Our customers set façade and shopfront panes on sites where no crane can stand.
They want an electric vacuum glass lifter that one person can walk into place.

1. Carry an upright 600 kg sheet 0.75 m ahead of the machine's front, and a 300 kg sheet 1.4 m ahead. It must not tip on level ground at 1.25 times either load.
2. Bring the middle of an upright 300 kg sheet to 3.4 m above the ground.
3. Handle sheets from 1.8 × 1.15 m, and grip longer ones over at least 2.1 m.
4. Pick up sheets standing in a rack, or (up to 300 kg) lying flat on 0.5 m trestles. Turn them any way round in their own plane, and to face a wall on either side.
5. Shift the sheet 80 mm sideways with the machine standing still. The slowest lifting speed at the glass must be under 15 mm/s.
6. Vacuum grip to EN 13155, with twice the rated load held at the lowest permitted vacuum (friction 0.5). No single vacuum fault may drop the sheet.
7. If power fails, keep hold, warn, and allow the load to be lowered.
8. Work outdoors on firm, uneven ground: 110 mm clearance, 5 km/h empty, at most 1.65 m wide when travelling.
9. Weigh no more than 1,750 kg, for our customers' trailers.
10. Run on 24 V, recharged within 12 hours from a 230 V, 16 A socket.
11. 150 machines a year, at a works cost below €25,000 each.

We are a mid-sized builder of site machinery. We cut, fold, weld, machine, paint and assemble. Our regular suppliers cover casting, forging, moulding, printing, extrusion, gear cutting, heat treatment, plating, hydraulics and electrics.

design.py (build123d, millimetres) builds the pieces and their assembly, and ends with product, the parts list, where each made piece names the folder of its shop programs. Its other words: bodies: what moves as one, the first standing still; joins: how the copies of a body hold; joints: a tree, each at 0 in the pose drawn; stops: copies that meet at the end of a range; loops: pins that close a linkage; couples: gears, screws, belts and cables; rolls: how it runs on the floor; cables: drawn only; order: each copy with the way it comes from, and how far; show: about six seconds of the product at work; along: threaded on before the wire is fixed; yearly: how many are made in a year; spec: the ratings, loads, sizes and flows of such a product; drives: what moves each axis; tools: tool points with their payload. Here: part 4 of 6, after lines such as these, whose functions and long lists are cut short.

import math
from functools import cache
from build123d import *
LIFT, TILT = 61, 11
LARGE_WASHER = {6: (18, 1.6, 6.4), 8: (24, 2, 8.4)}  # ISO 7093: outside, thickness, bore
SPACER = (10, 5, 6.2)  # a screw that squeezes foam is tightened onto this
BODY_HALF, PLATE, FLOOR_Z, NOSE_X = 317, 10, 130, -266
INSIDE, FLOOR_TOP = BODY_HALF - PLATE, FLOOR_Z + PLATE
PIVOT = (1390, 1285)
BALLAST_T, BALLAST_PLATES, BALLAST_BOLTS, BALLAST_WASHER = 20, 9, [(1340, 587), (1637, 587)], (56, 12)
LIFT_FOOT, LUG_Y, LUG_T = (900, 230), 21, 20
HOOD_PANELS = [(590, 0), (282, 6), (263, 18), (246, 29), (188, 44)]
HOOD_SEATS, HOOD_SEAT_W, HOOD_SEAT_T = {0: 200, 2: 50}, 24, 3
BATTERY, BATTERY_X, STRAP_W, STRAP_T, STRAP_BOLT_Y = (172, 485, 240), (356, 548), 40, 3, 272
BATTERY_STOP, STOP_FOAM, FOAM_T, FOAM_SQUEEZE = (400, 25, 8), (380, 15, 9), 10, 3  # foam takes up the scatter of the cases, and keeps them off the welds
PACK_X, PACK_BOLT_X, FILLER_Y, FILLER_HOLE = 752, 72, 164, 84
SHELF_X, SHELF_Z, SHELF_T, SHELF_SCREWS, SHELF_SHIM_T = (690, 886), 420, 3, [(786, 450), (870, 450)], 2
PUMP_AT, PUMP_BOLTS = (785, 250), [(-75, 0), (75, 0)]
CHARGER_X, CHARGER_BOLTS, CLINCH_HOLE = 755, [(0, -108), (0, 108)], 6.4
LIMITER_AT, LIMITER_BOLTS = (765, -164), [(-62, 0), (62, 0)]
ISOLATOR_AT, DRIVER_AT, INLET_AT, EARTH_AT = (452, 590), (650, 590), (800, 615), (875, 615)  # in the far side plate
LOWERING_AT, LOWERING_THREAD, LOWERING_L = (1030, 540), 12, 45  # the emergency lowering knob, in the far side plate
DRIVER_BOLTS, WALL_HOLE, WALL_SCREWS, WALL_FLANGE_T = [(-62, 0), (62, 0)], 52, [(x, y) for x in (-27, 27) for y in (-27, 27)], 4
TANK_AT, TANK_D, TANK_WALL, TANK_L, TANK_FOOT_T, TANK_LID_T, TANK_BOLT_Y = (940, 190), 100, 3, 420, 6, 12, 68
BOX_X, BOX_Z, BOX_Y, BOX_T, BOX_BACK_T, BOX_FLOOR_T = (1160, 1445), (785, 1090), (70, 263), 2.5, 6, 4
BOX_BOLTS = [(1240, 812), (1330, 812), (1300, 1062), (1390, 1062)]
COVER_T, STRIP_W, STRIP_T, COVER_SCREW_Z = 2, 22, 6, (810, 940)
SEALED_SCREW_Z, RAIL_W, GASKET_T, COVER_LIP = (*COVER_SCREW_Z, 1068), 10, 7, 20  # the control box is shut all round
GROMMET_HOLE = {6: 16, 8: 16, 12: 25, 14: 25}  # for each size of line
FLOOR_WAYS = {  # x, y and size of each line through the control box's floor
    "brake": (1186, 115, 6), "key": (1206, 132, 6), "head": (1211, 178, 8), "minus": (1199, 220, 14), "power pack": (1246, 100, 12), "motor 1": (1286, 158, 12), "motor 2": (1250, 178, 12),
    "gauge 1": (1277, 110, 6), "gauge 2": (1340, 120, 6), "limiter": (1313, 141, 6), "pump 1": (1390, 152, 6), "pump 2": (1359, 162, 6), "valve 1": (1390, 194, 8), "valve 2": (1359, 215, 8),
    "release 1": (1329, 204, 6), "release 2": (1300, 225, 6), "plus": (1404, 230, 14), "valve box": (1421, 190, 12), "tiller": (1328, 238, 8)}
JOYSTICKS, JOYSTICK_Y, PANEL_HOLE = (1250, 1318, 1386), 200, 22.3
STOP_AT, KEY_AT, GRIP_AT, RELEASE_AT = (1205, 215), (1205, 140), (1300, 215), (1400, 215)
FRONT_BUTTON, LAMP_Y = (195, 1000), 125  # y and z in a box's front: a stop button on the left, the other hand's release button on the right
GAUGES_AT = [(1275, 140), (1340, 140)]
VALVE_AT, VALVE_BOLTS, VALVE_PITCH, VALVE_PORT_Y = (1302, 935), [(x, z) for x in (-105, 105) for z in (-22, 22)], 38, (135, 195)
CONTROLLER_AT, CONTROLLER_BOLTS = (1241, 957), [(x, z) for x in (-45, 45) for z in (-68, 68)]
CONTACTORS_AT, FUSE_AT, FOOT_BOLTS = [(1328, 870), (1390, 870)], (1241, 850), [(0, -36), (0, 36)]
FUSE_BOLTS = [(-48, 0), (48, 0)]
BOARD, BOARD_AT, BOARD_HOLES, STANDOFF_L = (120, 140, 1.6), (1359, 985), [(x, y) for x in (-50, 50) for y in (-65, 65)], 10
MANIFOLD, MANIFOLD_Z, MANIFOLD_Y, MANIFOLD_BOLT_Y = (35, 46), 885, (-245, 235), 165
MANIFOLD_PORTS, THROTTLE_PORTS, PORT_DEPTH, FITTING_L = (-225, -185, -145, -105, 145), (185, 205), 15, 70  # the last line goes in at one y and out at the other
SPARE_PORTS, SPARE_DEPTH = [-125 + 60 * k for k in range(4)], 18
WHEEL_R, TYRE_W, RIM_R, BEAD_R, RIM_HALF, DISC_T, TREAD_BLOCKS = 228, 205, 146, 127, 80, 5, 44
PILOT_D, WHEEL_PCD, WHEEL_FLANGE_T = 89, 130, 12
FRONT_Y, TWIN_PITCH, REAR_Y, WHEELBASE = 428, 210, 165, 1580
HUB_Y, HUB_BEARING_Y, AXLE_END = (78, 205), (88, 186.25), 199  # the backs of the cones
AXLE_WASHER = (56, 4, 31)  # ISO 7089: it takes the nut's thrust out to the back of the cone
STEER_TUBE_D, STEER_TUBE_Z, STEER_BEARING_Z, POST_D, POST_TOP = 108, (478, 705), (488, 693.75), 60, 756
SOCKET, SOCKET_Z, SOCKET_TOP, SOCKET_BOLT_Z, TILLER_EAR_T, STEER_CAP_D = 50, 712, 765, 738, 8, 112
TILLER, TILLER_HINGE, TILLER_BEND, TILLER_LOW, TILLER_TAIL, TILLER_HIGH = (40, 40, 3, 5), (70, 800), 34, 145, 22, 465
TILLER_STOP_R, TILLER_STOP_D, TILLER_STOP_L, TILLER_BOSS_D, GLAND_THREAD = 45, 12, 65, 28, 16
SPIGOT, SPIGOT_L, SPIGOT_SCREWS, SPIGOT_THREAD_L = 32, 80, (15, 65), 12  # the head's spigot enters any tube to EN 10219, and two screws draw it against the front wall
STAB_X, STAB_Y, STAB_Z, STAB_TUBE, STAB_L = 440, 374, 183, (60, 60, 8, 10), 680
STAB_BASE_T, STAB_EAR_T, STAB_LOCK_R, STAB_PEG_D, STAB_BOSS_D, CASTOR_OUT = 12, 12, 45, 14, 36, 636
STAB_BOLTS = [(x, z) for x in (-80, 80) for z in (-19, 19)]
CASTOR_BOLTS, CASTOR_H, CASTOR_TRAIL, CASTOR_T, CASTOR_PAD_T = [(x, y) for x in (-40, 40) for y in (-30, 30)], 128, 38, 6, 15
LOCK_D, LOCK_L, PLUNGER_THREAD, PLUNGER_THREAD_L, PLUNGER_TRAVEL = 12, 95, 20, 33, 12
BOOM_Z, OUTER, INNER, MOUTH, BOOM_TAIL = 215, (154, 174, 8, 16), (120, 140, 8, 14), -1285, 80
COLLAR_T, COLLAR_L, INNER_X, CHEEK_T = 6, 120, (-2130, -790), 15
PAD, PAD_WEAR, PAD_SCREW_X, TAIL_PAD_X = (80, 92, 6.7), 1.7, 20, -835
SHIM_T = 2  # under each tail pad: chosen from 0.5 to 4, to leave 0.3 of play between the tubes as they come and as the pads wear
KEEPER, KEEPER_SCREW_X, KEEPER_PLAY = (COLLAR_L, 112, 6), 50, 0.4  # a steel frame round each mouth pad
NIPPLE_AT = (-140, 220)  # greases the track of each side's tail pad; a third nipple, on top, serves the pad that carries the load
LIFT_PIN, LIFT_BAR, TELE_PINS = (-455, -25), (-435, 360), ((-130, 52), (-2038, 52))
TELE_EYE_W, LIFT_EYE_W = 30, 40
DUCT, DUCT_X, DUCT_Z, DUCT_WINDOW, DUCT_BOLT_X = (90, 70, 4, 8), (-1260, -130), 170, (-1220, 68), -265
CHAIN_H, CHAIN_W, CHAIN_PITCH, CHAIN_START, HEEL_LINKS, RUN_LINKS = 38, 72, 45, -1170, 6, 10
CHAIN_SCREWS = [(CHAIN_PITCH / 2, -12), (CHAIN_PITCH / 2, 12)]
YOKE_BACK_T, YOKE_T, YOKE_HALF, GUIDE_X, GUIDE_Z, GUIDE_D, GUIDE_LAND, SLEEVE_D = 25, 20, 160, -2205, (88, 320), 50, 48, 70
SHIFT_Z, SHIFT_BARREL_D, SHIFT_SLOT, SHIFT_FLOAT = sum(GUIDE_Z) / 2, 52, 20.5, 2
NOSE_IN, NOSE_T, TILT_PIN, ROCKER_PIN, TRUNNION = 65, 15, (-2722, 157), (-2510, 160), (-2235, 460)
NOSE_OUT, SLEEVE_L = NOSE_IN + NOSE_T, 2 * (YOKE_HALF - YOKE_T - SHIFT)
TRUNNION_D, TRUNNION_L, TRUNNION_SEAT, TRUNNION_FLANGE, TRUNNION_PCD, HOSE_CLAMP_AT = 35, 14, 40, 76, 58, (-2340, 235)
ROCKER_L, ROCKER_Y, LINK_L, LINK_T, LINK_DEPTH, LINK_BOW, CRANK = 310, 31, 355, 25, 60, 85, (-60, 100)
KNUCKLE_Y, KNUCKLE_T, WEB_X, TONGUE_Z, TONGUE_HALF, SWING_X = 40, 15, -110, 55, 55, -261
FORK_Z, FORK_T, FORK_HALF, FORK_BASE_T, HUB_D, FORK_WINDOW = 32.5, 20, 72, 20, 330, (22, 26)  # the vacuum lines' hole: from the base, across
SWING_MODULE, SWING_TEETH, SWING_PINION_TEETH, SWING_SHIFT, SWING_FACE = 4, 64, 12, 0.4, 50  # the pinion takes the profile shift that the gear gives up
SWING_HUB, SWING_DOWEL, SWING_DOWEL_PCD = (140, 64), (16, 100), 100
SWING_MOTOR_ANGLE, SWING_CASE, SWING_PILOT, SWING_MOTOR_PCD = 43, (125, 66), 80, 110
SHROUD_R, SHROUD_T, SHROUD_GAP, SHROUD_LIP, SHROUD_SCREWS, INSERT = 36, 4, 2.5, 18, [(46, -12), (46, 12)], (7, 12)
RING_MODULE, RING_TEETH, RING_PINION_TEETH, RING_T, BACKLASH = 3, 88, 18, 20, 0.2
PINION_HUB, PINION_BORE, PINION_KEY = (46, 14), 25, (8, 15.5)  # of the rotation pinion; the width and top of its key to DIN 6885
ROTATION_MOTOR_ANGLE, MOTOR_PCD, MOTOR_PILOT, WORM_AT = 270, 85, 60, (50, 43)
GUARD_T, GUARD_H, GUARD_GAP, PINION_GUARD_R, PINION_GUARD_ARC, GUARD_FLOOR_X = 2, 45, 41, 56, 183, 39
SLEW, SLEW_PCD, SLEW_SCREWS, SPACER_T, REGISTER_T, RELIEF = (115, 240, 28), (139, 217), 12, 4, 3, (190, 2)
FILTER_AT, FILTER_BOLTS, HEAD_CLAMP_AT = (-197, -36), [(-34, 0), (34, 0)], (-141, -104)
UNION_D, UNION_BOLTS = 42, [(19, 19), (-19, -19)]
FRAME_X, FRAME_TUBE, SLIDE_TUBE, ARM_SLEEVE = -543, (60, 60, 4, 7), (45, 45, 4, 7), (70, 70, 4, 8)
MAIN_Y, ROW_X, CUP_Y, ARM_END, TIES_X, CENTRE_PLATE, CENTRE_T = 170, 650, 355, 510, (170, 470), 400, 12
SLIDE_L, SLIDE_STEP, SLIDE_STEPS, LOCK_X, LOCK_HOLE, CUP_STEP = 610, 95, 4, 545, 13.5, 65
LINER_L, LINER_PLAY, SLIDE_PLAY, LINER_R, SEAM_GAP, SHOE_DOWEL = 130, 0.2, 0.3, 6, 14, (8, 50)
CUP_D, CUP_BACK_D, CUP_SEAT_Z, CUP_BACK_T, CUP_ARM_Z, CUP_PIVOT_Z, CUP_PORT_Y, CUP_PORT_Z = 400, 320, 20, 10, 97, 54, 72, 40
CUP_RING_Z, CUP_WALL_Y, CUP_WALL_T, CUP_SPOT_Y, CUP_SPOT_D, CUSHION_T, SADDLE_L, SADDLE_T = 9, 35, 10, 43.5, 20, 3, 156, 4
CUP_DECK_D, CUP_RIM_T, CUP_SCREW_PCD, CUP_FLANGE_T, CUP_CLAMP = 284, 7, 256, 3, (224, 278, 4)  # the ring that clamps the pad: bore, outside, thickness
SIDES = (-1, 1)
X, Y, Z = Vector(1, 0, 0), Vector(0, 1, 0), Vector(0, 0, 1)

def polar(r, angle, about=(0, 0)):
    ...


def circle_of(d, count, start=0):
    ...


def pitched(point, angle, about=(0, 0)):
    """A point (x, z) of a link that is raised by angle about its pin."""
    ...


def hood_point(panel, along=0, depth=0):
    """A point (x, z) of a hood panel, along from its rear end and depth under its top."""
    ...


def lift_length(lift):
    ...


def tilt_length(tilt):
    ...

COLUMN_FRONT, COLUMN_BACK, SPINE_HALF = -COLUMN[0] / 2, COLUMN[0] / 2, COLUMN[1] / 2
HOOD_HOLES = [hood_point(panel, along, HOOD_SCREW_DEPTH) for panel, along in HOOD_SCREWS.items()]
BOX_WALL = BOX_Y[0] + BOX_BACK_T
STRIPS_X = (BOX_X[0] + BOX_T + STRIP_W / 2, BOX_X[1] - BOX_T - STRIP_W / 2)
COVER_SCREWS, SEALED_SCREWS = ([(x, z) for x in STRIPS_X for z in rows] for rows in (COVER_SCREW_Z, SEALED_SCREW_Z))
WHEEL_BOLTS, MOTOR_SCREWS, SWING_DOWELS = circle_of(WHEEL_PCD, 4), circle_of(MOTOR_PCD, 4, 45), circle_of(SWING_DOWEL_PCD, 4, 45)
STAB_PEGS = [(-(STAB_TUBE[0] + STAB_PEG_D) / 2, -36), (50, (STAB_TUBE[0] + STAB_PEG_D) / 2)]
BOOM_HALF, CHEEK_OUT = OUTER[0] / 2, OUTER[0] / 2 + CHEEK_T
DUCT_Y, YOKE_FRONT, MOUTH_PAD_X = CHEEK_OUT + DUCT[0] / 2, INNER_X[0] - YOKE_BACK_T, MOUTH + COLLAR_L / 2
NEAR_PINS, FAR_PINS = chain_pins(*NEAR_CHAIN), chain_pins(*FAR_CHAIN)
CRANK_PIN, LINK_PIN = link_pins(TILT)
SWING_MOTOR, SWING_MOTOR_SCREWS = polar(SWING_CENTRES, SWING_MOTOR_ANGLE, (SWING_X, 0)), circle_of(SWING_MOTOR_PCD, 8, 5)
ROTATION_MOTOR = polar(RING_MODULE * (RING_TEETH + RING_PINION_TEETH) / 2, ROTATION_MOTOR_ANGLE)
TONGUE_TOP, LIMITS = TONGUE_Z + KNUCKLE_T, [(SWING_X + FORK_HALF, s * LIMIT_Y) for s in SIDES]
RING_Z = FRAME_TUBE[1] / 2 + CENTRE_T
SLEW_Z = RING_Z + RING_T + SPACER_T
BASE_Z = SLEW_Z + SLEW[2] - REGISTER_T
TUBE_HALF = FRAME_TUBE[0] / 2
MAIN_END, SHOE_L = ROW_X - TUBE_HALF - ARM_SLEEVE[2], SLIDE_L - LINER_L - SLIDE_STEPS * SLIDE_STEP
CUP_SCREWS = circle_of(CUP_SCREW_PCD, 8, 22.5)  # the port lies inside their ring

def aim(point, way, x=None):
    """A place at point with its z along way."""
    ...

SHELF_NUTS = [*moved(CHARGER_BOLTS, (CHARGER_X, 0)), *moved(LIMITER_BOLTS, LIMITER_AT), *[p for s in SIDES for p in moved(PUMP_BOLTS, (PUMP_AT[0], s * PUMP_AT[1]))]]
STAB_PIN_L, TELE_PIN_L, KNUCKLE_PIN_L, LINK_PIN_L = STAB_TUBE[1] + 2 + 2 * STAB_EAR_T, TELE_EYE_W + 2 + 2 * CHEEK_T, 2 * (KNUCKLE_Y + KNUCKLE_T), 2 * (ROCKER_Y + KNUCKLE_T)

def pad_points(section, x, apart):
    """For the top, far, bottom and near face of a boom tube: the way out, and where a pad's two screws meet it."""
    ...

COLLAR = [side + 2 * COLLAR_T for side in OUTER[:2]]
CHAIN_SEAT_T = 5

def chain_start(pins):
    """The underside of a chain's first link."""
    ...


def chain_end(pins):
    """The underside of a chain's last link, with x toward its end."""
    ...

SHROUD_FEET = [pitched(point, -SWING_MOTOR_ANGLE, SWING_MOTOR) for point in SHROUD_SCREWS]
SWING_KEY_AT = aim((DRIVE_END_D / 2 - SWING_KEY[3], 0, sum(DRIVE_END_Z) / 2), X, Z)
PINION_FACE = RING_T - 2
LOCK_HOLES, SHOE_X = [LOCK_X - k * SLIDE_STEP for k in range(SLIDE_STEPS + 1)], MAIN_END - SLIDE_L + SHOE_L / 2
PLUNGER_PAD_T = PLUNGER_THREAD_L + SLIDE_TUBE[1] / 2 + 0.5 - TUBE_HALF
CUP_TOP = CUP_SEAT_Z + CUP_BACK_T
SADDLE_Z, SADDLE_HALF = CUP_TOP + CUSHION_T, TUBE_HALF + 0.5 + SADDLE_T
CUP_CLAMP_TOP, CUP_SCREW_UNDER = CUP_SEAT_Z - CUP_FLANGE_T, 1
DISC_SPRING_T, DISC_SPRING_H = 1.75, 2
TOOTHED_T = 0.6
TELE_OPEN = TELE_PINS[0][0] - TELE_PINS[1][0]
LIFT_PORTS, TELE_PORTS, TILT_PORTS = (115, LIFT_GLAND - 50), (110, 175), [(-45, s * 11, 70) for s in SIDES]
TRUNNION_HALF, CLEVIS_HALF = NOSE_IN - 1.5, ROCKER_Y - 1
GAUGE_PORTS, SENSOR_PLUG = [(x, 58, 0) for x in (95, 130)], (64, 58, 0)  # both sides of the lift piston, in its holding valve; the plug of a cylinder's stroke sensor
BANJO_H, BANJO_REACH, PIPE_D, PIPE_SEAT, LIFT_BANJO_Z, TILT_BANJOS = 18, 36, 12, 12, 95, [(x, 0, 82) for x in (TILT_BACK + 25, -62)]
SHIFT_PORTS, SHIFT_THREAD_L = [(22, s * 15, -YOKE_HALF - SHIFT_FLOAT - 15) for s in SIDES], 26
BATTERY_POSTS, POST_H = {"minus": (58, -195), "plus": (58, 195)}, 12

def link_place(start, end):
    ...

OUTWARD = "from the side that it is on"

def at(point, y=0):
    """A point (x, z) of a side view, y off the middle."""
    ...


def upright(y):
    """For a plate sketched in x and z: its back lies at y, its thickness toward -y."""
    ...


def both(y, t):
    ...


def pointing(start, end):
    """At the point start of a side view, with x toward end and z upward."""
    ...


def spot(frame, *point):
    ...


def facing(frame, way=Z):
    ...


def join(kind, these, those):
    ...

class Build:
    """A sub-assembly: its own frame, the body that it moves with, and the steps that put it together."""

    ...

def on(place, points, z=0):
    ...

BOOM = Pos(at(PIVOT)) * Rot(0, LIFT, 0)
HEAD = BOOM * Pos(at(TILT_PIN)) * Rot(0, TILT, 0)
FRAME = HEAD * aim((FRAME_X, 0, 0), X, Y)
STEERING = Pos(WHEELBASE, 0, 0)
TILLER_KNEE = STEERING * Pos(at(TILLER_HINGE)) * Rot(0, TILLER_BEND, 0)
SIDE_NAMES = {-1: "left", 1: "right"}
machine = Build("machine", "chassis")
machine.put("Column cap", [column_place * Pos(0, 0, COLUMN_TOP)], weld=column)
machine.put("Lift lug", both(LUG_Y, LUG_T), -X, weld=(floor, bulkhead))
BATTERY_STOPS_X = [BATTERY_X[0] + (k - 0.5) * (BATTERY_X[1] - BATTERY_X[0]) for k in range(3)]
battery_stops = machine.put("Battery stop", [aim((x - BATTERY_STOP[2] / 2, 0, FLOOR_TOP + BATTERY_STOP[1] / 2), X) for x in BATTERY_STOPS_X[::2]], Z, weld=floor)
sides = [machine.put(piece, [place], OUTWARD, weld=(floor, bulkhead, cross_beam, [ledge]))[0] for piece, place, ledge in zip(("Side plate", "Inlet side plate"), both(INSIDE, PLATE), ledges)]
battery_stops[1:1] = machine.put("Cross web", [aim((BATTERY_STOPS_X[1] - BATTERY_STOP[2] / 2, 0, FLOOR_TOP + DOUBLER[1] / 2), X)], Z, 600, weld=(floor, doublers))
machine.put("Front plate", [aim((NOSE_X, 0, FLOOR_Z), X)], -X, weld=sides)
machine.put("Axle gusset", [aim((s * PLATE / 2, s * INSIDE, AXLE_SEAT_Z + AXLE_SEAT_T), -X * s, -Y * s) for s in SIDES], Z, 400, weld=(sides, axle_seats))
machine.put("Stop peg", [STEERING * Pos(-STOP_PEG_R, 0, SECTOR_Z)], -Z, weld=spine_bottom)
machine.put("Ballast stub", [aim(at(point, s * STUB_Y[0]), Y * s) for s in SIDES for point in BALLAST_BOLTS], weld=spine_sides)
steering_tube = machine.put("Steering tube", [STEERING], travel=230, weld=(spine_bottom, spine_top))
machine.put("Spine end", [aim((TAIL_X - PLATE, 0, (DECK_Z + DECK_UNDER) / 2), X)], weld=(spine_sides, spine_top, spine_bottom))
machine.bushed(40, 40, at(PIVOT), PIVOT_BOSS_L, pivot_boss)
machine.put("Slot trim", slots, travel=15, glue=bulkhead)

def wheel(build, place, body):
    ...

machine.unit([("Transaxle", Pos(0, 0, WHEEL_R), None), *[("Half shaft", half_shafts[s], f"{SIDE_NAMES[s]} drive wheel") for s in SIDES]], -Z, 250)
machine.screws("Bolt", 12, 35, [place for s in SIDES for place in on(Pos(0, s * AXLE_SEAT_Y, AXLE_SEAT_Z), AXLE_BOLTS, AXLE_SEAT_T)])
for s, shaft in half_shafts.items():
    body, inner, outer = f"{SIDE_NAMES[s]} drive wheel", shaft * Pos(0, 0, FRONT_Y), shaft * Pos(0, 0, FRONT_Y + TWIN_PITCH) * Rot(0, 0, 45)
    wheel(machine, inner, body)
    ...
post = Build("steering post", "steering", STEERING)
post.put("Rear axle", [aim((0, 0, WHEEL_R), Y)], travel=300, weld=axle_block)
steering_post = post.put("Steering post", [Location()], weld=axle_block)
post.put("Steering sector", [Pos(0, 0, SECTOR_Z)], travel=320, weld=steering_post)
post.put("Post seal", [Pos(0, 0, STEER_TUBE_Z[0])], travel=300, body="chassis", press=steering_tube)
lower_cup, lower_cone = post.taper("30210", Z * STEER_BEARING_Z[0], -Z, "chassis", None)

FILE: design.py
post.steps[-1].update({"from": Z, "travel": 300})
machine.take(post, -Z, 320)
rear = Build("rear", "steering", STEERING)
rear.steps = machine.steps
upper_cup, _ = rear.taper("30210", Z * STEER_BEARING_Z[1], Z, "chassis", None)
join("press", [lower_cup, upper_cup], steering_tube)
join("press", [lower_cone], steering_post)
rear.put("Post nut", [Pos(0, 0, STEER_BEARING_Z[1])], travel=80)
rear.put("Cap seal", [aim(Z * STEER_TUBE_Z[1], -Z)], Z, 80, "chassis", press=steering_tube)  # both bearings are packed with grease between the two seals
for s in SIDES:
    body, stub = f"{SIDE_NAMES[s]} rear wheel", aim((0, 0, WHEEL_R), Y * s)
    hub = Build(f"{SIDE_NAMES[s]} hub", body, STEERING)
    rear_hub = hub.put("Rear hub", [stub])
    hub.put("Hub flange", [stub * Pos(0, 0, REAR_Y - DISC_T / 2 - WHEEL_FLANGE_T)], travel=60, weld=rear_hub)
    inner_cup, _ = hub.taper("30207", spot(stub, Z * HUB_BEARING_Y[0]), -Y * s, body, "steering")
    hub.put("Hub seal", [stub * Pos(0, 0, HUB_Y[0])], -Y * s, press=rear_hub)
    rear.take(hub, Y * s, 140)
    outer_cup, _ = rear.taper("30207", spot(stub, Z * HUB_BEARING_Y[1]), Y * s, body, "steering")
    join("press", [inner_cup, outer_cup], rear_hub)
    rear.put("Axle washer", [stub * Pos(0, 0, HUB_BEARING_Y[1])])
    rear.put("Axle nut", [stub * Pos(0, 0, HUB_BEARING_Y[1] + AXLE_WASHER[1])])
    rear.put("Hub cap", [stub * Pos(0, 0, HUB_Y[1])], body=body, press=rear_hub)
    wheel(rear, stub * Pos(0, 0, REAR_Y), body)
    rear.screws("Bolt", 12, 20, on(stub, WHEEL_BOLTS, REAR_Y + DISC_T / 2), body)

# ---- Ballast
for k in range(BALLAST_PLATES):
    machine.put("Ballast plate", both(SPINE_HALF + k * BALLAST_T, BALLAST_T), OUTWARD, 280)
ballast_seats = [aim(at(point, s * (SPINE_HALF + BALLAST_PLATES * BALLAST_T)), Y * s) for s in SIDES for point in BALLAST_BOLTS]
machine.put("Ballast washer", ballast_seats)
machine.screws("Bolt", 16, 60, [seat * Pos(0, 0, BALLAST_WASHER[1]) for seat in ballast_seats])

# ---- Stabilisers
STAB_GAP = STAB_TUBE[1] / 2 + 1

for s in SIDES:
    side, hinge = SIDE_NAMES[s], Vector(STAB_X, s * STAB_Y, STAB_Z)
    local, wall = Pos(hinge) * Rot(90 + 90 * s, 0, 0), aim((STAB_X, s * BODY_HALF, STAB_Z), Y * s)
    bracket = Build(f"{side} stabiliser bracket", "chassis")
    base = bracket.put("Stabiliser base", [wall])
    ears = bracket.put("Stabiliser ear", [local * Pos(0, 0, -STAB_GAP - STAB_EAR_T), local * Pos(0, 0, STAB_GAP)], Y * s, weld=base)
    bracket.put("Stabiliser peg", on(local, STAB_PEGS, -STAB_GAP), Y * s, 120, weld=(ears[:1], ears[1:]))
    machine.take(bracket, Y * s, 40)
    machine.screws("Bolt", 12, 35, on(wall, STAB_BOLTS, STAB_BASE_T))
    arm = Build(f"{side} stabiliser", f"{side} stabiliser")
    arm_tube = arm.put("Stabiliser arm", [local])
    arm.put("Stabiliser boss", [local * Pos(0, 0, -STAB_TUBE[1] / 2)], travel=70, weld=arm_tube)
    arm.put("Stabiliser tip", [aim(hinge + Y * s * STAB_L, Y * s)], weld=arm_tube)
    castor = Pos(hinge + Vector(0, s * CASTOR_OUT, -STAB_TUBE[1] / 2 - CASTOR_PAD_T)) * Rot(0, 0, 90)
    arm.put("Castor pad", [castor], -Z, weld=arm_tube)
    swivel = castor * Rot(0, 0, 90)
    arm.unit([("Castor plate", castor, None), ("Castor fork", swivel, f"{side} castor"), ("Castor wheel", swivel, f"{side} castor wheel")], -Z, 40)
    arm.screws("Bolt", 8, 20, [castor * aim((*point, -CASTOR_T), -Z) for point in CASTOR_BOLTS])
    machine.take(arm, Y * s, 120)
    machine.pinned("Stabiliser pin", hinge, STAB_PIN_L, "Small retainer", Z)
    machine.put("Lock pin", [Pos(hinge + Vector(0, s * STAB_LOCK_R, STAB_PIN_L / 2))], travel=LOCK_L + 5, body=f"{side} lock pin")

# ---- Under the hood
lift_pin = pitched(LIFT_PIN, LIFT, PIVOT)
LIFT_BARREL = pointing(LIFT_FOOT, lift_pin)
LIFT_BANJO = LIFT_BARREL * Pos(LIFT_PORTS[1], 0, LIFT_BANJO_Z) * Rot(0, 0, 180)
LIFT_ROD = LIFT_BARREL * Pos(lift_length(LIFT), 0, 0)
lift_bushes = [("Lift eye bush", end * aim(-Y * LIFT_EYE_W / 2, Y), body) for end, body in ((LIFT_BARREL, "lift barrel"), (LIFT_ROD, "lift rod"))]
machine.unit([("Lift barrel", LIFT_BARREL, "lift barrel"), ("Lift banjo", LIFT_BANJO, "lift barrel"), ("Lift rod", LIFT_ROD, "lift rod"), *lift_bushes], facing(LIFT_BARREL, X), 700)
machine.pinned("Lift foot pin", at(LIFT_FOOT), 2 * (LUG_Y + LUG_T), "Large retainer", then=Z * 650)
PRESSURE_SENSORS = [LIFT_BARREL * aim(point, Y) for point in GAUGE_PORTS]
machine.put("Pressure sensor", PRESSURE_SENSORS, travel=15, body="lift barrel")
TANKS = {s: Pos(TANK_AT[0], s * TANK_AT[1], FLOOR_TOP) for s in SIDES}
TANK_H = TANK_FOOT_T + TANK_L + TANK_LID_T
for s, place in TANKS.items():
    tank = Build(f"{SIDE_NAMES[s]} vacuum tank", "chassis", place)
    tank_foot = tank.put("Tank foot", [Location()])
    tank_shell = tank.put("Tank shell", [Pos(0, 0, TANK_FOOT_T)], weld=tank_foot)
    tank.put("Tank lid", [Pos(0, 0, TANK_FOOT_T + TANK_L)], weld=tank_shell)
    machine.take(tank, Z, 650)
    machine.screws("Bolt", 8, 16, on(place, [(0, t * TANK_BOLT_Y) for t in SIDES], TANK_FOOT_T))
    machine.put("Grip valve", [place * Pos(0, 0, TANK_H) * Rot(0, 0, 90 + 90 * s)], travel=150)
PACK = Pos(PACK_X, 0, FLOOR_TOP)
machine.put("Power pack", [PACK], travel=650)
machine.screws("Bolt", 10, 16, on(PACK, [(s * PACK_BOLT_X, 0) for s in SIDES], 6))
BATTERIES = [Pos(x, 0, FLOOR_TOP) * Rot(0, 0, turn) for x, turn in zip(BATTERY_X, (180, 0))]  # the front one's plus lies beside the rear one's minus
for k, s in ((0, 1), (1, -1), (1, 1), (2, -1)):
    machine.put("Stop foam", [aim((BATTERY_STOPS_X[k] + s * BATTERY_STOP[2] / 2, 0, FLOOR_TOP + BATTERY_STOP[1] - STOP_FOAM[1] / 2), X * s)], Z, 650, glue=[battery_stops[k]])
machine.put("Battery", BATTERIES, travel=650)
for k, battery in enumerate(BATTERIES):
    strap = Build(f"battery strap {k + 1}", "chassis", battery)
    strap.put("Strap foam", [Location()], -Z, 260, glue=strap.put("Battery strap", [Location()]))
    machine.take(strap, Z, 650)
machine.screws("Bolt", 8, 12, [place for battery in BATTERIES for place in on(battery, [(0, s * STRAP_BOLT_Y) for s in SIDES], STRAP_T)])
shelf = Build("shelf", "chassis", Pos(0, 0, SHELF_Z))
shelf.put("Clinch nut", [aim((*point, 0), -Z) for point in SHELF_NUTS], travel=5, press=shelf.put("Shelf", [Location()]))
machine.take(shelf, [-X * 60, Z * 350], 0)
machine.put("Shelf shim", both(INSIDE - SHELF_SHIM_T, SHELF_SHIM_T), Z, 350)
machine.bolted(8, 25, PLATE + SHELF_SHIM_T + SHELF_T, [aim(at(point, s * BODY_HALF), Y * s) for s in SIDES for point in SHELF_SCREWS])
CHARGER, PUMPS = Pos(CHARGER_X, 0, SHELF_Z + SHELF_T), {s: Pos(PUMP_AT[0], s * PUMP_AT[1], SHELF_Z + SHELF_T) for s in SIDES}
machine.put("Charger", [CHARGER], travel=350)
machine.put("Vacuum pump", list(PUMPS.values()), travel=350)
LIMITER = Pos(*LIMITER_AT, SHELF_Z + SHELF_T)
machine.put("Moment limiter", [LIMITER], travel=350)
machine.screws("Cap screw", 5, 10, on(Pos(0, 0, SHELF_Z), SHELF_NUTS, SHELF_T + 3))
DRIVER, EARTH, ISOLATOR, INLET = [aim(at(point, INSIDE), -Y) for point in (DRIVER_AT, EARTH_AT)] + [aim(at(point, BODY_HALF), Y) for point in (ISOLATOR_AT, INLET_AT)]
machine.put("Head driver", [DRIVER])
machine.screws("Cap screw", 5, 12, on(DRIVER, DRIVER_BOLTS, 3))
machine.put("Toothed washer", [EARTH])  # its teeth bite into the side plate, which is masked there
machine.put("Earth lug", [EARTH * Pos(0, 0, TOOTHED_T)])
machine.put("Cap screw M5x10", [EARTH * Pos(0, 0, TOOTHED_T + 1)], [-Y * 14, Z * 300])
for piece, place in (("Isolator", ISOLATOR), ("Mains inlet", INLET)):
    machine.put(piece, [place], travel=80)
    machine.screws("Cap screw", 5, 12, on(place, WALL_SCREWS, WALL_FLANGE_T))
LOWERING_KNOB = aim(at(LOWERING_AT, BODY_HALF), Y)
machine.put("Lowering knob", [LOWERING_KNOB], travel=LOWERING_L + 5)
MAIN_FUSE = BATTERIES[1] * Pos(*BATTERY_POSTS["plus"], BATTERY[2] + POST_H)
machine.put("Terminal fuse", [MAIN_FUSE])
machine.screws("Bolt", 8, 12, [MAIN_FUSE * Pos(0, 0, 3)])

# ---- Boxes
for s, name in ((-1, "Valve box"), (1, "Control box")):
    box = Build(name.lower(), "chassis")
    back = box.put(f"{name} back", [both(BOX_Y[0], BOX_BACK_T)[s > 0]])
    shell = box.put(f"{name} shell", [Location()], Y * s, weld=back)
    wall = box.put("Box rear", [aim((BOX_X[1] - BOX_T * (s > 0), 0, 0), X * s, Y * s)], X, weld=(back, shell))
    middle = Vector(sum(BOX_X) / 2, s * (BOX_WALL + BOX_Y[1]) / 2, BOX_Z[0])
    if s < 0:
        box_floor = box.put("Box floor", [Pos(middle)], -Z, weld=(back, shell, wall))
        box.put("Box strip", [Pos(x, 0, 0) * upright(STRIP_T - BOX_Y[1]) for x in STRIPS_X], -Y, weld=shell + wall)
        box.put("Box trim", [aim(middle, -Z)], travel=10, glue=box_floor)
    else:  # its seams are welded tight
        box_floor = box.put("Grommet floor", [Pos(0, 0, BOX_Z[0])], -Z, weld=(back, shell, wall))
        cover_frame = box.put("Cover frame", [upright(BOX_Y[1])], Y, weld=(shell, wall, box_floor))
        box.put("Cover gasket", [upright(BOX_Y[1] + GASKET_T)], Y, glue=cover_frame)
        for size in GROMMET_HOLE:
            box.put(f"Grommet {size}", [Pos(x, y, BOX_Z[0]) for x, y, d in FLOOR_WAYS.values() if d == size], -Z, 15, snap=box_floor)
    machine.take(box, Y * s, 40)
    machine.screws("Bolt", 8, 16, [aim(at(point, s * BOX_WALL), Y * s) for point in BOX_BOLTS])
MANIFOLD_AT = Pos(BOX_X[1] + MANIFOLD[0] / 2, 0, MANIFOLD_Z)
machine.put("Manifold", [MANIFOLD_AT], X)
machine.bolted(8, 50, MANIFOLD[0] + BOX_T, [aim((BOX_X[1] + MANIFOLD[0], s * MANIFOLD_BOLT_Y, MANIFOLD_Z), X) for s in SIDES])
OUTLETS = {s: (*MANIFOLD_PORTS, y) for s, y in zip(SIDES, THROTTLE_PORTS)}
machine.put("Hose end", [MANIFOLD_AT * aim((0, y, s * MANIFOLD[1] / 2), Z * s) for s in SIDES for y in OUTLETS[s]], travel=15)
machine.put("Needle valve", [MANIFOLD_AT * aim((0, MANIFOLD_Y[1], 0), Y)], travel=45)
machine.put("Screw plug", [MANIFOLD_AT * aim((MANIFOLD[0] / 2, y, 0), X) for y in SPARE_PORTS], travel=15)


def panel_fit(piece, place, inside="Contact block"):
    """A device in the wall of a box, with the base or nut that screws on from inside."""
    machine.put(piece, [place])
    machine.put(inside, [place * aim((0, 0, -BOX_T), -Z)], [facing(place) * -25, Y * math.copysign(200, place.position.Y)])
    return place


def lid(x, y):
    return Pos(x, y, BOX_Z[1])


SIGNALS = [panel_fit(piece, lid(x, -LAMP_Y)) for piece, x in zip(("Vacuum lamp", "Overload lamp", "Sounder"), JOYSTICKS)]
STICKS = [panel_fit("Joystick", lid(x, -JOYSTICK_Y)) for x in JOYSTICKS]
GAUGES = [panel_fit("Vacuum gauge", lid(*point), "Gauge nut") for point in GAUGES_AT]
KEY = panel_fit("Key switch", lid(*KEY_AT))
VALVES = upright(-BOX_WALL) * Pos(*VALVE_AT)
machine.put("Valve bank", [VALVES], travel=200)
machine.screws("Cap screw", 6, 16, on(VALVES, VALVE_BOLTS, 10))
CONTROLLER, FUSE, RELAYS, *CONTACTORS = [aim(at(point, BOX_WALL), Y, -X) for point in (CONTROLLER_AT, FUSE_AT, BOARD_AT, *CONTACTORS_AT)]
machine.put("Controller", [CONTROLLER], travel=200)
machine.put("Fuse holder", [FUSE], travel=200)
machine.screws("Cap screw", 5, 12, on(CONTROLLER, CONTROLLER_BOLTS, 7) + on(FUSE, FUSE_BOLTS, 7))
machine.put("Contactor", CONTACTORS, travel=200)
machine.screws("Cap screw", 5, 8, [place for contactor in CONTACTORS for place in on(contactor, FOOT_BOLTS, 3)])
machine.put("Standoff", on(RELAYS, BOARD_HOLES), travel=200)
machine.put("Relay board", [RELAYS * Pos(0, 0, STANDOFF_L)], travel=200)
machine.put("Cap screw M3x6", on(RELAYS, BOARD_HOLES, STANDOFF_L + BOARD[2]), travel=200)
FRONTS = [aim((BOX_X[0], s * FRONT_BUTTON[0], FRONT_BUTTON[1]), -X) for s in SIDES]
STOP_BUTTONS = [panel_fit("Stop button", place) for place in (lid(*STOP_AT), FRONTS[0])]
RELEASES = [panel_fit("Release button", place) for place in (lid(*RELEASE_AT), FRONTS[1])]
GRIP_BUTTON = panel_fit("Push button", lid(*GRIP_AT))
machine.put("Box cover", [upright(-BOX_Y[1])], -Y)
machine.screws("Button screw", 6, 8, [aim(at(point, -BOX_Y[1] - COVER_T), -Y) for point in COVER_SCREWS])
cover_fixings = [aim(at(point, BOX_Y[1]), Y) for point in SEALED_SCREWS]
machine.put("Spacer", cover_fixings)
machine.put("Sealed cover", [Location()], Y)
machine.screws("Button screw", 6, 16, [place * Pos(0, 0, SPACER[1] + BOX_T) for place in cover_fixings])

# ---- Outer boom
BOOM_AXIS = Pos(0, 0, BOOM_Z)
boom = Build("boom", "boom", BOOM)
outer_boom = boom.put("Outer boom", [BOOM_AXIS])
for s in SIDES:
    boom.put("Mouth collar", [BOOM_AXIS * Rot(90 + 90 * s, 0, 0)], (Y - Z).normalized() * s, weld=outer_boom)
boom.put("Tail plate", [BOOM_AXIS * aim((BOOM_TAIL + 55, 0, -55), X + Z, Y)], weld=outer_boom)
cheeks = boom.put("Boom cheek", both(BOOM_HALF, CHEEK_T), OUTWARD, weld=outer_boom)
lift_brackets = boom.put("Lift bracket", both(BOOM_HALF, CHEEK_T), OUTWARD, weld=outer_boom)
boom.put("Lifting bar", [aim(at(LIFT_BAR, -CHEEK_OUT), Y)], travel=190, weld=lift_brackets)
boom.put("Lift boss", [aim(at(LIFT_PIN, s * BOOM_HALF), -Y * s) for s in SIDES], -Z, 80, weld=lift_brackets)
boom.put("Telescope boss", [aim(at(TELE_PINS[0], s * BOOM_HALF), -Y * s) for s in SIDES], -X, 80, weld=cheeks)
packers = boom.put("Duct packer", [aim((MOUTH + COLLAR_L + 50, s * BOOM_HALF, DUCT_Z), Y * s) for s in SIDES], weld=outer_boom)
ducts = boom.put("Hose duct", [Pos(0, s * DUCT_Y, DUCT_Z) for s in SIDES], OUTWARD, weld=(cheeks, lift_brackets, packers))
boom.put("Duct trim", [Pos(DUCT_WINDOW[0], s * DUCT_Y, DUCT_Z + DUCT[1] / 2) for s in SIDES], travel=10, glue=ducts)
duct_bolts = [aim((DUCT_BOLT_X, s * (DUCT_Y + DUCT[0] / 2), DUCT_Z), Y * s) for s in SIDES]
boom.put("Large washer M8", duct_bolts)
boom.screws("Bolt", 8, 12, [place * Pos(0, 0, LARGE_WASHER[8][1]) for place in duct_bolts])
boom.put("Grease nipple", [aim(at(NIPPLE_AT, s * CHEEK_OUT), Y * s) for s in SIDES], travel=100)
boom.put("Grease nipple", [BOOM_AXIS * Pos(NIPPLE_AT[0], 0, OUTER[1] / 2)])
TELE_BARREL = pointing(*TELE_PINS)
boom.unit([("Telescope barrel", TELE_BARREL, None), ("Telescope rod", TELE_BARREL * Pos(TELE_OPEN, 0, 0), "inner boom")], -X, 1200)
boom.pinned("Telescope foot pin", at(TELE_PINS[0]), 2 * CHEEK_OUT, "Small retainer")

# ---- Inner boom
inner = Build("inner boom", "inner boom", BOOM)
inner_boom = inner.put("Inner boom", [BOOM_AXIS])
yoke = inner.put("Yoke plate", [aim((YOKE_FRONT, 0, 0), X)], -X, weld=inner_boom)
inner.put("Yoke ear", both(YOKE_HALF - YOKE_T, YOKE_T), -X, weld=yoke)
inner.put("Telescope lug", both(TELE_EYE_W / 2 + 1, CHEEK_T), X, weld=yoke)
CHAIN_SIDES = {-1: NEAR_PINS, 1: FAR_PINS}
inner.put("Near chain seat", [Pos(0, -DUCT_Y, 0) * chain_end(NEAR_PINS) * Pos(0, 0, -CHAIN_SEAT_T)], X, weld=yoke)
inner.put("Far chain seat", [Pos(0, DUCT_Y, 0) * chain_end(FAR_PINS)], X, weld=yoke)
for way, points in pad_points(INNER, TAIL_PAD_X, PAD_SCREW_X):
    inner.put("Pad shim", [BOOM_AXIS * aim((points[0] + points[1]) / 2, way)])
    inner.put("Tail pad", [BOOM_AXIS * aim((points[0] + points[1]) / 2 + way * SHIM_T, way)])
    inner.screws("Sunk screw", 6, 16, [BOOM_AXIS * aim(point + way * (SHIM_T + PAD[2] - PAD_WEAR), way) for point in points])
boom.take(inner, -X, 520)
for k, (way, points) in enumerate(pad_points(OUTER, MOUTH_PAD_X, KEEPER_SCREW_X), 1):
    framed_pad = Build(f"mouth pad {k}", "boom", BOOM * BOOM_AXIS * aim((points[0] + points[1]) / 2 - way * OUTER[2], -way))
    framed_pad.put("Pad keeper", [Location()])
    framed_pad.put("Mouth pad", [Location()])
    boom.take(framed_pad, -X, COLLAR_L + 10)
for way, points in pad_points(COLLAR, MOUTH_PAD_X, KEEPER_SCREW_X):
    boom.screws("Button screw", 8, 20, [BOOM_AXIS * aim(point, way) for point in points])
boom.pinned("Telescope rod pin", at(TELE_PINS[1]), TELE_PIN_L, "Small retainer", body="inner boom")

# ---- Nose and side shift
nose = Build("nose", "nose", BOOM)
nose_floor = nose.put("Nose floor", [Pos(-2380, 0, 112)])
nose_plates = nose.put("Nose plate", both(NOSE_IN, NOSE_T), OUTWARD, weld=nose_floor)
sleeves = nose.put("Guide sleeve", [aim((GUIDE_X, -SLEEVE_L / 2, z), Y) for z in GUIDE_Z], travel=SLEEVE_L, weld=(nose_plates[:1], nose_plates[1:]))
for z, sleeve in zip(GUIDE_Z, sleeves):
    nose.bushed(GUIDE_D, 40, at((GUIDE_X, z)), SLEEVE_L, [sleeve])
SHIFT_AT = aim((GUIDE_X, 0, SHIFT_Z), Y)
nose.unit([("Shift barrel", SHIFT_AT, None), ("Shift rod", SHIFT_AT, "inner boom")], -Y, 310)
nose.put("Barrel nut", [SHIFT_AT * Pos(0, 0, NOSE_OUT)], travel=110)
boom.take(nose, -X, 120)
boom.put("Guide rod", [aim((GUIDE_X, 0, z), Y) for z in GUIDE_Z], travel=2 * YOKE_HALF + 5, body="inner boom")
for s, z in ((s, z) for s in SIDES for z in GUIDE_Z):
    boom.retain("Guide retainer", aim((GUIDE_X, s * YOKE_HALF, z), Y * s), "inner boom")
boom.put("Lock nut M20", [SHIFT_AT * Pos(0, 0, YOKE_HALF)], body="inner boom")
boom.put("Hose end", [SHIFT_AT * aim(point, X) for point in SHIFT_PORTS], travel=15, body="inner boom")
CLAMP = aim(at(HOSE_CLAMP_AT, -NOSE_OUT), -Y)
boom.put("Hose clamp", [CLAMP], body="nose")
boom.screws("Cap screw", 6, 35, [CLAMP * Pos(0, 0, 24)], "nose")

# ---- Knuckle and fork
knuckle = Build("knuckle", "knuckle", HEAD)
web = knuckle.put("Knuckle web", [aim((WEB_X - KNUCKLE_T, 0, 0), X)])
lower_tongue = knuckle.put("Lower tongue", [Pos(0, 0, -TONGUE_TOP)], -X, weld=web)
knuckle_cheeks = knuckle.put("Knuckle cheek", both(KNUCKLE_Y, KNUCKLE_T), OUTWARD, weld=(web, lower_tongue))
knuckle.put("Upper tongue", [Pos(0, 0, TONGUE_Z)], -X, weld=web)
tilt_boss = knuckle.put("Tilt boss", [aim((0, 1 - NOSE_IN, 0), Y)], travel=130, weld=knuckle_cheeks)
knuckle.put("Crank boss", [aim(at(CRANK, s * KNUCKLE_Y), -Y * s) for s in SIDES], Z, 70, weld=knuckle_cheeks)
knuckle.bushed(40, 40, Vector(), 2 * NOSE_IN - 2, tilt_boss)


def meshed(flange, mesh, gear_teeth, pinion_teeth):
    """A gear motor's output, turned for a pinion that its gear meets at the angle mesh."""
    return flange * Rot(0, 0, mesh + (mesh % (360 / gear_teeth) * gear_teeth - 180) / pinion_teeth)


def gear_motor(build, name, flange, shaft):
    build.unit([(f"{name} gearbox", flange, None), (f"{name} motor", flange, None), (f"{name} shaft", shaft, f"{name.lower()} pinion")], Z, 100)


SWING_FLANGE, ROTATION_FLANGE = Pos(*SWING_MOTOR, TONGUE_TOP), Pos(*ROTATION_MOTOR, BASE_Z + FORK_BASE_T)
swing_shaft, rotation_shaft = meshed(SWING_FLANGE, SWING_MOTOR_ANGLE, SWING_TEETH, SWING_PINION_TEETH), meshed(ROTATION_FLANGE, ROTATION_MOTOR_ANGLE, RING_TEETH, RING_PINION_TEETH)
TO_PINION = Vector(*polar(1, SWING_MOTOR_ANGLE))
knuckle.put("Pinion bush", [Pos(*SWING_MOTOR, -TONGUE_Z)], travel=150, press=lower_tongue)
shroud = Build("shroud", "knuckle", HEAD * Pos(*SWING_MOTOR) * Rot(0, 0, SWING_MOTOR_ANGLE))
shroud.put("Insert", [aim((*point, -TONGUE_Z), -Z) for point in SHROUD_SCREWS], travel=15, press=shroud.put("Pinion shroud", [Location()]))
knuckle.take(shroud, TO_PINION, 120)
knuckle.screws("Cap screw", 6, 25, [aim((*point, -TONGUE_TOP), -Z) for point in SHROUD_FEET])
pinion = Build("swing pinion", "swing pinion", HEAD * swing_shaft * Pos(0, 0, -TONGUE_TOP))
pinion.put("Swing pinion", [Location()])
pinion.put("Swing key", [SWING_KEY_AT])
knuckle.take(pinion, Z, 150)
gear_motor(knuckle, "Swing", SWING_FLANGE, swing_shaft)
knuckle.screws("Cap screw", 8, 80, on(SWING_FLANGE, SWING_MOTOR_SCREWS, SWING_CASE[1]))
FILTER, HEAD_CLAMP = Pos(*FILTER_AT, TONGUE_TOP), Pos(*HEAD_CLAMP_AT, TONGUE_TOP) * Rot(0, 0, 180)
knuckle.put("Vacuum filter", [FILTER])
knuckle.screws("Cap screw", 6, 16, on(FILTER, FILTER_BOLTS, 4))
knuckle.put("Hose clamp", [HEAD_CLAMP])
knuckle.screws("Cap screw", 6, 35, [HEAD_CLAMP * Pos(0, 0, 24)])
LIMIT_SWITCHES = [aim((*point, -TONGUE_TOP), -Z) for point in LIMITS]
knuckle.put("Limit switch", LIMIT_SWITCHES)

fork = Build("fork", "fork", FRAME)
SWING_AT = FRAME.inverse() * HEAD * Pos(SWING_X, 0, 0)
fork_base = fork.put("Fork base", [Pos(0, 0, BASE_Z)])
fork_cheeks = [*fork.put("Lower fork cheek", [SWING_AT * Pos(0, 0, -FORK_Z - FORK_T)], Z, weld=fork_base), *fork.put("Upper fork cheek", [SWING_AT * Pos(0, 0, FORK_Z)], Z, weld=fork_base)]
fork.put("Gear guard", [Pos(0, 0, BASE_Z - GUARD_H) * Rot(0, 0, ROTATION_MOTOR_ANGLE + GUARD_GAP / 2)], -Z, weld=fork_base)
GUARD = Pos(*ROTATION_MOTOR, BASE_Z - GUARD_H) * Rot(0, 0, ROTATION_MOTOR_ANGLE)
pinion_guard = fork.put("Pinion guard", [GUARD * Rot(0, 0, -PINION_GUARD_ARC / 2)], -Z, weld=fork_base)
fork.put("Guard floor", [GUARD], -Z, weld=pinion_guard)
UNION = Pos(0, 0, BASE_Z + FORK_BASE_T)
fork.unit([("Union body", UNION, None), ("Union spindle", Location(), "frame")], Z, 260)
fork.screws("Cap screw", 5, 16, on(UNION, UNION_BOLTS, 6))
swing_gear = fork.put("Swing gear", [SWING_AT], Z, 220)
fork.put("Flanged bush", [SWING_AT * aim(Z * s * (FORK_Z + FORK_T), Z * s) for s in SIDES], press=fork_cheeks)
fork.put("Dowel 16x100", on(SWING_AT, SWING_DOWELS, -SWING_DOWEL[1] / 2), travel=110, press=(fork_cheeks[:1], swing_gear, fork_cheeks[1:]))
gear_motor(fork, "Rotation", ROTATION_FLANGE, rotation_shaft)
fork.screws("Sunk screw", 8, 30, [ROTATION_FLANGE * aim((*point, -FORK_BASE_T), -Z) for point in MOTOR_SCREWS])
pinion = Build("rotation pinion", "rotation pinion", FRAME * rotation_shaft * Pos(0, 0, RING_Z + 1 - BASE_Z - FORK_BASE_T))
pinion.put("Rotation pinion", [Location()])
pinion.screws("Set screw", 6, 8, [aim((PINION_KEY[1] + 8, 0, PINION_FACE + PINION_HUB[1] / 2), X)])
fork.take(pinion, -Z, 70)
fork.unit([("Slew outer ring", Pos(0, 0, SLEW_Z), None), ("Slew inner ring", Pos(0, 0, SLEW_Z), "frame")], -Z, 110)
fork.screws("Cap screw", 8, 35, [aim((*point, SLEW_Z + 8.6), -Z) for point in circle_of(SLEW_PCD[1], SLEW_SCREWS)])
fork.put("Bearing spacer", [Pos(0, 0, SLEW_Z - SPACER_T)], -Z, 90, "frame")
fork.put("Ring gear", [Pos(0, 0, RING_Z)], -Z, 80, "frame")

# ---- Cup frame
frame = Build("centre frame", "frame", FRAME)
centre_plate = frame.put("Centre plate", [Pos(0, 0, TUBE_HALF)])
main_tubes = frame.put("Main tube", [Pos(0, s * MAIN_Y, 0) for s in SIDES], -Z, weld=centre_plate)
ties = frame.put("Cross tie", [Pos(s * x, 0, 0) * Rot(0, 0, 90) for x in TIES_X for s in SIDES], -Z, 80, weld=(main_tubes[:1], main_tubes[1:]))
join("weld", ties[:2], centre_plate)
middle_arms = frame.put("Middle arm", [Rot(0, 0, s * 90) for s in SIDES], -Z, 80, weld=main_tubes)
LOCKS = {(s, t): Pos(s * LOCK_X, t * MAIN_Y, TUBE_HALF + PLUNGER_PAD_T) for t in SIDES for s in SIDES}
frame.put("Plunger pad", [lock * Pos(0, 0, -PLUNGER_PAD_T) for lock in LOCKS.values()], weld=main_tubes)
fork.take(frame, -Z, 60)
fork.screws("Cap screw", 8, 55, [aim((*point, TUBE_HALF), -Z) for point in circle_of(SLEW_PCD[0], SLEW_SCREWS)], "frame")
fork.put("Axle nut", [aim((0, 0, TUBE_HALF), -Z)], body="frame")
CUPS, ARM_BODY = {}, {-1: "left end frame", 0: "frame", 1: "right end frame"}
arms = {0: middle_arms}
for s in SIDES:
    end = Build(ARM_BODY[s], ARM_BODY[s], FRAME)
    arms[s] = end.put("End arm", [Pos(s * ROW_X, 0, 0) * Rot(0, 0, 90)])
    arm_sleeves = end.put("Arm sleeve", [Pos(s * (MAIN_END + ARM_SLEEVE[0] / 2), t * MAIN_Y, 0) * Rot(0, 0, 90) for t in SIDES], OUTWARD, 400, weld=arms[s])
    slides = [Pos(0, t * MAIN_Y, 0) * Rot(0, 0, 90 - 90 * s) for t in SIDES]
    slide_tubes = end.put("Slide tube", slides, -X * s, weld=arm_sleeves)  # tacked while they sit in their own main tubes
    end.put("Tube liner", [slide * Pos(MAIN_END - LINER_L / 2, 0, 0) for slide in slides], -X * s, SLIDE_L + 10, "frame")
    end.put("Slide shoe", [slide * Pos(SHOE_X, 0, 0) for slide in slides], -X * s, SHOE_L + 10)
    end.put("Dowel 8x50", [slide * aim((SHOE_X, -SHOE_DOWEL[1] / 2, 0), Y) for slide in slides], OUTWARD, 60, press=slide_tubes)
    fork.take(end, X * s, SLIDE_L + 10)
LOCK_NAMES = {(s, t): f"{SIDE_NAMES[s]} {'upper' if t > 0 else 'lower'} plunger" for s, t in LOCKS}
PLUNGERS = {key: fork.unit([("Plunger body", lock, "frame"), ("Plunger pin", lock, LOCK_NAMES[key])], Z, 50) for key, lock in LOCKS.items()}

for row, t in ((row, t) for row in ARM_BODY for t in SIDES):
    body = ARM_BODY[row]
    fork.put("Tube plug", [aim((row * ROW_X, t * ARM_END, 0), Y * t)], body=body, press=[arms[row][t > 0 and not row]])
    CUPS[row, t] = Pos(row * ROW_X, t * CUP_Y, -CUP_ARM_Z) * Rot(0, 0, 90 * (row or t))
    cup = Build(f"cup {len(CUPS)}", body, FRAME * CUPS[row, t])
    cup_back = cup.put("Cup back", [Location()])
    cup.put("Cup pad", [Location()], -Z, glue=cup_back)
    cup.put("Cup ring", [Pos(0, 0, CUP_CLAMP_TOP - CUP_CLAMP[2])], -Z)
    cup.screws("Sunk screw", 6, 16, on(Location(), CUP_SCREWS, CUP_TOP - CUP_SCREW_UNDER))
    cup.put("Cup cushion", [Pos(0, 0, CUP_TOP)], travel=50, glue=cup_back)
    cup.put("Cup saddle", [Location()], travel=50)
    cup.bolted(10, 100, 2 * CUP_SPOT_Y, [aim((0, -CUP_SPOT_Y, CUP_PIVOT_Z), -Y)])
    valve = Pos(0, CUP_PORT_Y, CUP_PORT_Z)
    cup.unit([("Cup valve", valve, None), ("Valve handle", valve, None)], Z, 20)
    fork.take(cup, -Z, 70)
    cup.steps = fork.steps
    cup.bolted(10, 80, 2 * SADDLE_HALF, [aim((s * CUP_STEP / 2, SADDLE_HALF, CUP_ARM_Z), Y) for s in SIDES])

# ---- The head goes together on the raised boom
machine.take(boom, Z, 500)
machine.pinned("Pivot pin", at(PIVOT), 2 * CHEEK_OUT, "Large retainer", body="boom")
machine.pinned("Pivot pin", at(lift_pin), 2 * CHEEK_OUT, "Large retainer", body="boom")
tip = Build("tip", "nose", BOOM)
tip.steps = machine.steps
rocker = Build("rocker", "rocker", BOOM)
rocker_hub = rocker.put("Rocker hub", [aim(at(ROCKER_PIN, 1 - NOSE_IN), Y)])
rocker.put("Rocker arm", [pointing(ROCKER_PIN, LINK_PIN) * place for place in both(ROCKER_Y, KNUCKLE_T)], OUTWARD, weld=rocker_hub)
rocker.bushed(30, 30, at(ROCKER_PIN), 2 * NOSE_IN - 2, rocker_hub)
tip.take(rocker, Z, 300)
tip.pinned("Rocker pin", at(ROCKER_PIN), 2 * NOSE_OUT, "Small retainer")
tip.take(knuckle, -X, 150)
tip.pinned("Tilt pin", at(TILT_PIN), 2 * NOSE_OUT, "Large retainer")
TILT_BARREL = pointing(TRUNNION, LINK_PIN)
tilt_piping = [("Tilt banjo", Pos(TILT_BANJOS[0])), ("Tilt banjo", Pos(TILT_BANJOS[1]) * Rot(0, 0, 180)), ("Tilt pipe", Pos(TILT_BANJOS[0]) * aim((BANJO_REACH - PIPE_SEAT, 0, BANJO_H / 2), X))]
TILT_ROD = TILT_BARREL * Pos(tilt_length(TILT), 0, 0)
tilt_bushes = [("Trunnion bush", TILT_BARREL * aim(Y * s * TRUNNION_HALF, -Y * s), "tilt barrel") for s in SIDES] + [("Clevis bush", TILT_ROD * aim(Y * s * CLEVIS_HALF, -Y * s), "tilt rod") for s in SIDES]
tip.unit([("Tilt barrel", TILT_BARREL, "tilt barrel"), *[(piece, TILT_BARREL * place, "tilt barrel") for piece, place in tilt_piping], ("Tilt rod", TILT_ROD, "tilt rod"), *tilt_bushes], Z, 130)
trunnions = [aim(at(TRUNNION, s * NOSE_OUT), Y * s) for s in SIDES]
tip.put("Trunnion pin", trunnions)
tip.screws("Bolt", 8, 25, [place for trunnion in trunnions for place in on(trunnion, circle_of(TRUNNION_PCD, 4, 45), 10)])
link = Build("link", "link", BOOM)
curved_link = link.put("Curved link", [pointing(CRANK_PIN, LINK_PIN) * upright(LINK_T / 2)])
link.put("Bush 30x20", [aim(at(point, -10), Y) for point in (CRANK_PIN, LINK_PIN)], press=curved_link)
tip.take(link, Z, 120)
tip.pinned("Crank pin", at(CRANK_PIN), KNUCKLE_PIN_L, "Small retainer", body="knuckle")
tip.pinned("Link pin", at(LINK_PIN), LINK_PIN_L, "Small retainer", body="rocker")
head = Build("head", "knuckle", HEAD)
head.steps = machine.steps
head.take(fork, -TO_PINION, 260)
head.pinned("Swing pin", X * SWING_X, 2 * TONGUE_TOP, "Large retainer", Z)
CHAINS = {}  # the body and place of each link
for s, pins in CHAIN_SIDES.items():
    lane, (side, single) = Pos(0, s * DUCT_Y, 0), ("Near", "Chain link") if s < 0 else ("Far", "Far chain link")
    places, run = [lane * link_place(a, b) for a, b in zip(pins, pins[1:])], len(pins) - 2 - RUN_LINKS
    CHAINS[s] = list(zip(["boom"] * HEEL_LINKS + [f"{side.lower()} chain {min(k, run) + 1}" for k in range(HEEL_LINKS, len(places) - 1)] + ["inner boom"], places))
    pieces = [f"{side} chain heel", *[single] * (run - HEEL_LINKS), f"{side} chain run", single]
    links = [tip.place(piece, [place], body)[0] for piece, (body, place) in zip(pieces, [CHAINS[s][0], *CHAINS[s][HEEL_LINKS:run + 1], CHAINS[s][-1]])]
    machine.steps += [{"put": links[k::2], "in_place": "opened"} for k in (0, 1)]
    tip.screws("Button screw", 4, 8, on(lane * chain_start(pins), CHAIN_SCREWS, 3), "boom")
    tip.screws("Button screw", 4, 8, on(lane * chain_end(pins), CHAIN_SCREWS, 3), "inner boom")

# ---- Tiller and hood
foot = Build("tiller foot", "steering", STEERING)
socket = foot.put("Tiller socket", [Location()])
foot.put("Steering cap", [Location()], -Z, weld=socket)
tiller_ears = foot.put("Tiller ear", both(SOCKET / 2, TILLER_EAR_T), OUTWARD, weld=socket)
rear.take(foot, Z, 70)
rear.put("Socket cap", [Pos(0, 0, SOCKET_TOP)], press=socket)
EAR_OUT = SOCKET / 2 + TILLER_EAR_T
rear.bolted(12, 80, 2 * EAR_OUT, [aim((0, -EAR_OUT, SOCKET_BOLT_Z), -Y)])
tiller = Build("tiller", "tiller", TILLER_KNEE)
STEM = Pos(0, 0, TILLER_LOW) * Rot(0, -TILLER_BEND, 0)
GRIP = STEM * Pos((SPIGOT - TILLER[0]) / 2 + TILLER[2], 0, TILLER_HIGH)
knee = tiller.put("Tiller knee", [Location()])
tiller.put("Tiller stem", [STEM], weld=knee)
tiller.put("Tiller boss", [aim((0, -TILLER[1] / 2, 0), Y)], travel=50, weld=knee)
tiller.put("Cable gland", [aim((-TILLER[0] / 2, 0, TILLER_LOW / 2), -X)], travel=10)
tiller.unit([("Tiller head", GRIP, None), ("Belly button", GRIP, None), ("Throttle", GRIP, None), ("Throttle", GRIP * Rot(0, 0, 180), None)], facing(STEM), 60)
tiller.screws("Button screw", 8, 12, [STEM * aim((-TILLER[0] / 2, 0, TILLER_HIGH - down), -X) for down in SPIGOT_SCREWS])
rear.take(tiller, X, 120)
friction_washers = rear.put("Friction washer", [aim(at(TILLER_HINGE, s * TILLER[1] / 2), Y * s) for s in SIDES], X, 90)
rear.screws("Bolt", 16, 90, [aim(at(TILLER_HINGE, -EAR_OUT), -Y)])
for k, piece in enumerate(("Disc spring", "Disc spring", "Lock nut M16")):
    rear.put(piece, [aim(at(TILLER_HINGE, EAR_OUT + (0, DISC_SPRING_T, DISC_SPRING_T + DISC_SPRING_H)[k]), Y)], travel=30)
tiller.steps = machine.steps
tiller_dowel = tiller.put("Dowel 12x65", [aim((0, -TILLER_STOP_L / 2, TILLER_STOP_R), Y)], travel=70, press=knee)
hood, panel = Build("hood", "chassis"), []
for k, name in enumerate(("deck", "crown", "shoulder", "slope", "nose")):
    place = Pos(at(hood_point(k))) * Rot(0, -HOOD_PANELS[k][1], 0)
    panel = hood.put(f"Hood {name}", [place], -X, **({"weld": panel} if panel else {}))
    if k in HOOD_SEATS:
        hood.put("Hood seat", [place * aim((-HOOD_SEATS[k], 0, 0), X * s, Y * s) for s in SIDES], -Z, 60, weld=panel)
hood_fixings = [aim(at(point, s * BODY_HALF), Y * s) for s in SIDES for point in HOOD_HOLES]
machine.put("Hood pad", hood_fixings, glue=sides)
machine.take(hood, [Z * 50, -X * 400, Z * 250], 0)
machine.put("Spacer", hood_fixings)
machine.put("Large washer M6", [place * Pos(0, 0, SPACER[1]) for place in hood_fixings])
machine.screws("Button screw", 6, 16, [place * Pos(0, 0, SPACER[1] + LARGE_WASHER[6][1]) for place in hood_fixings])
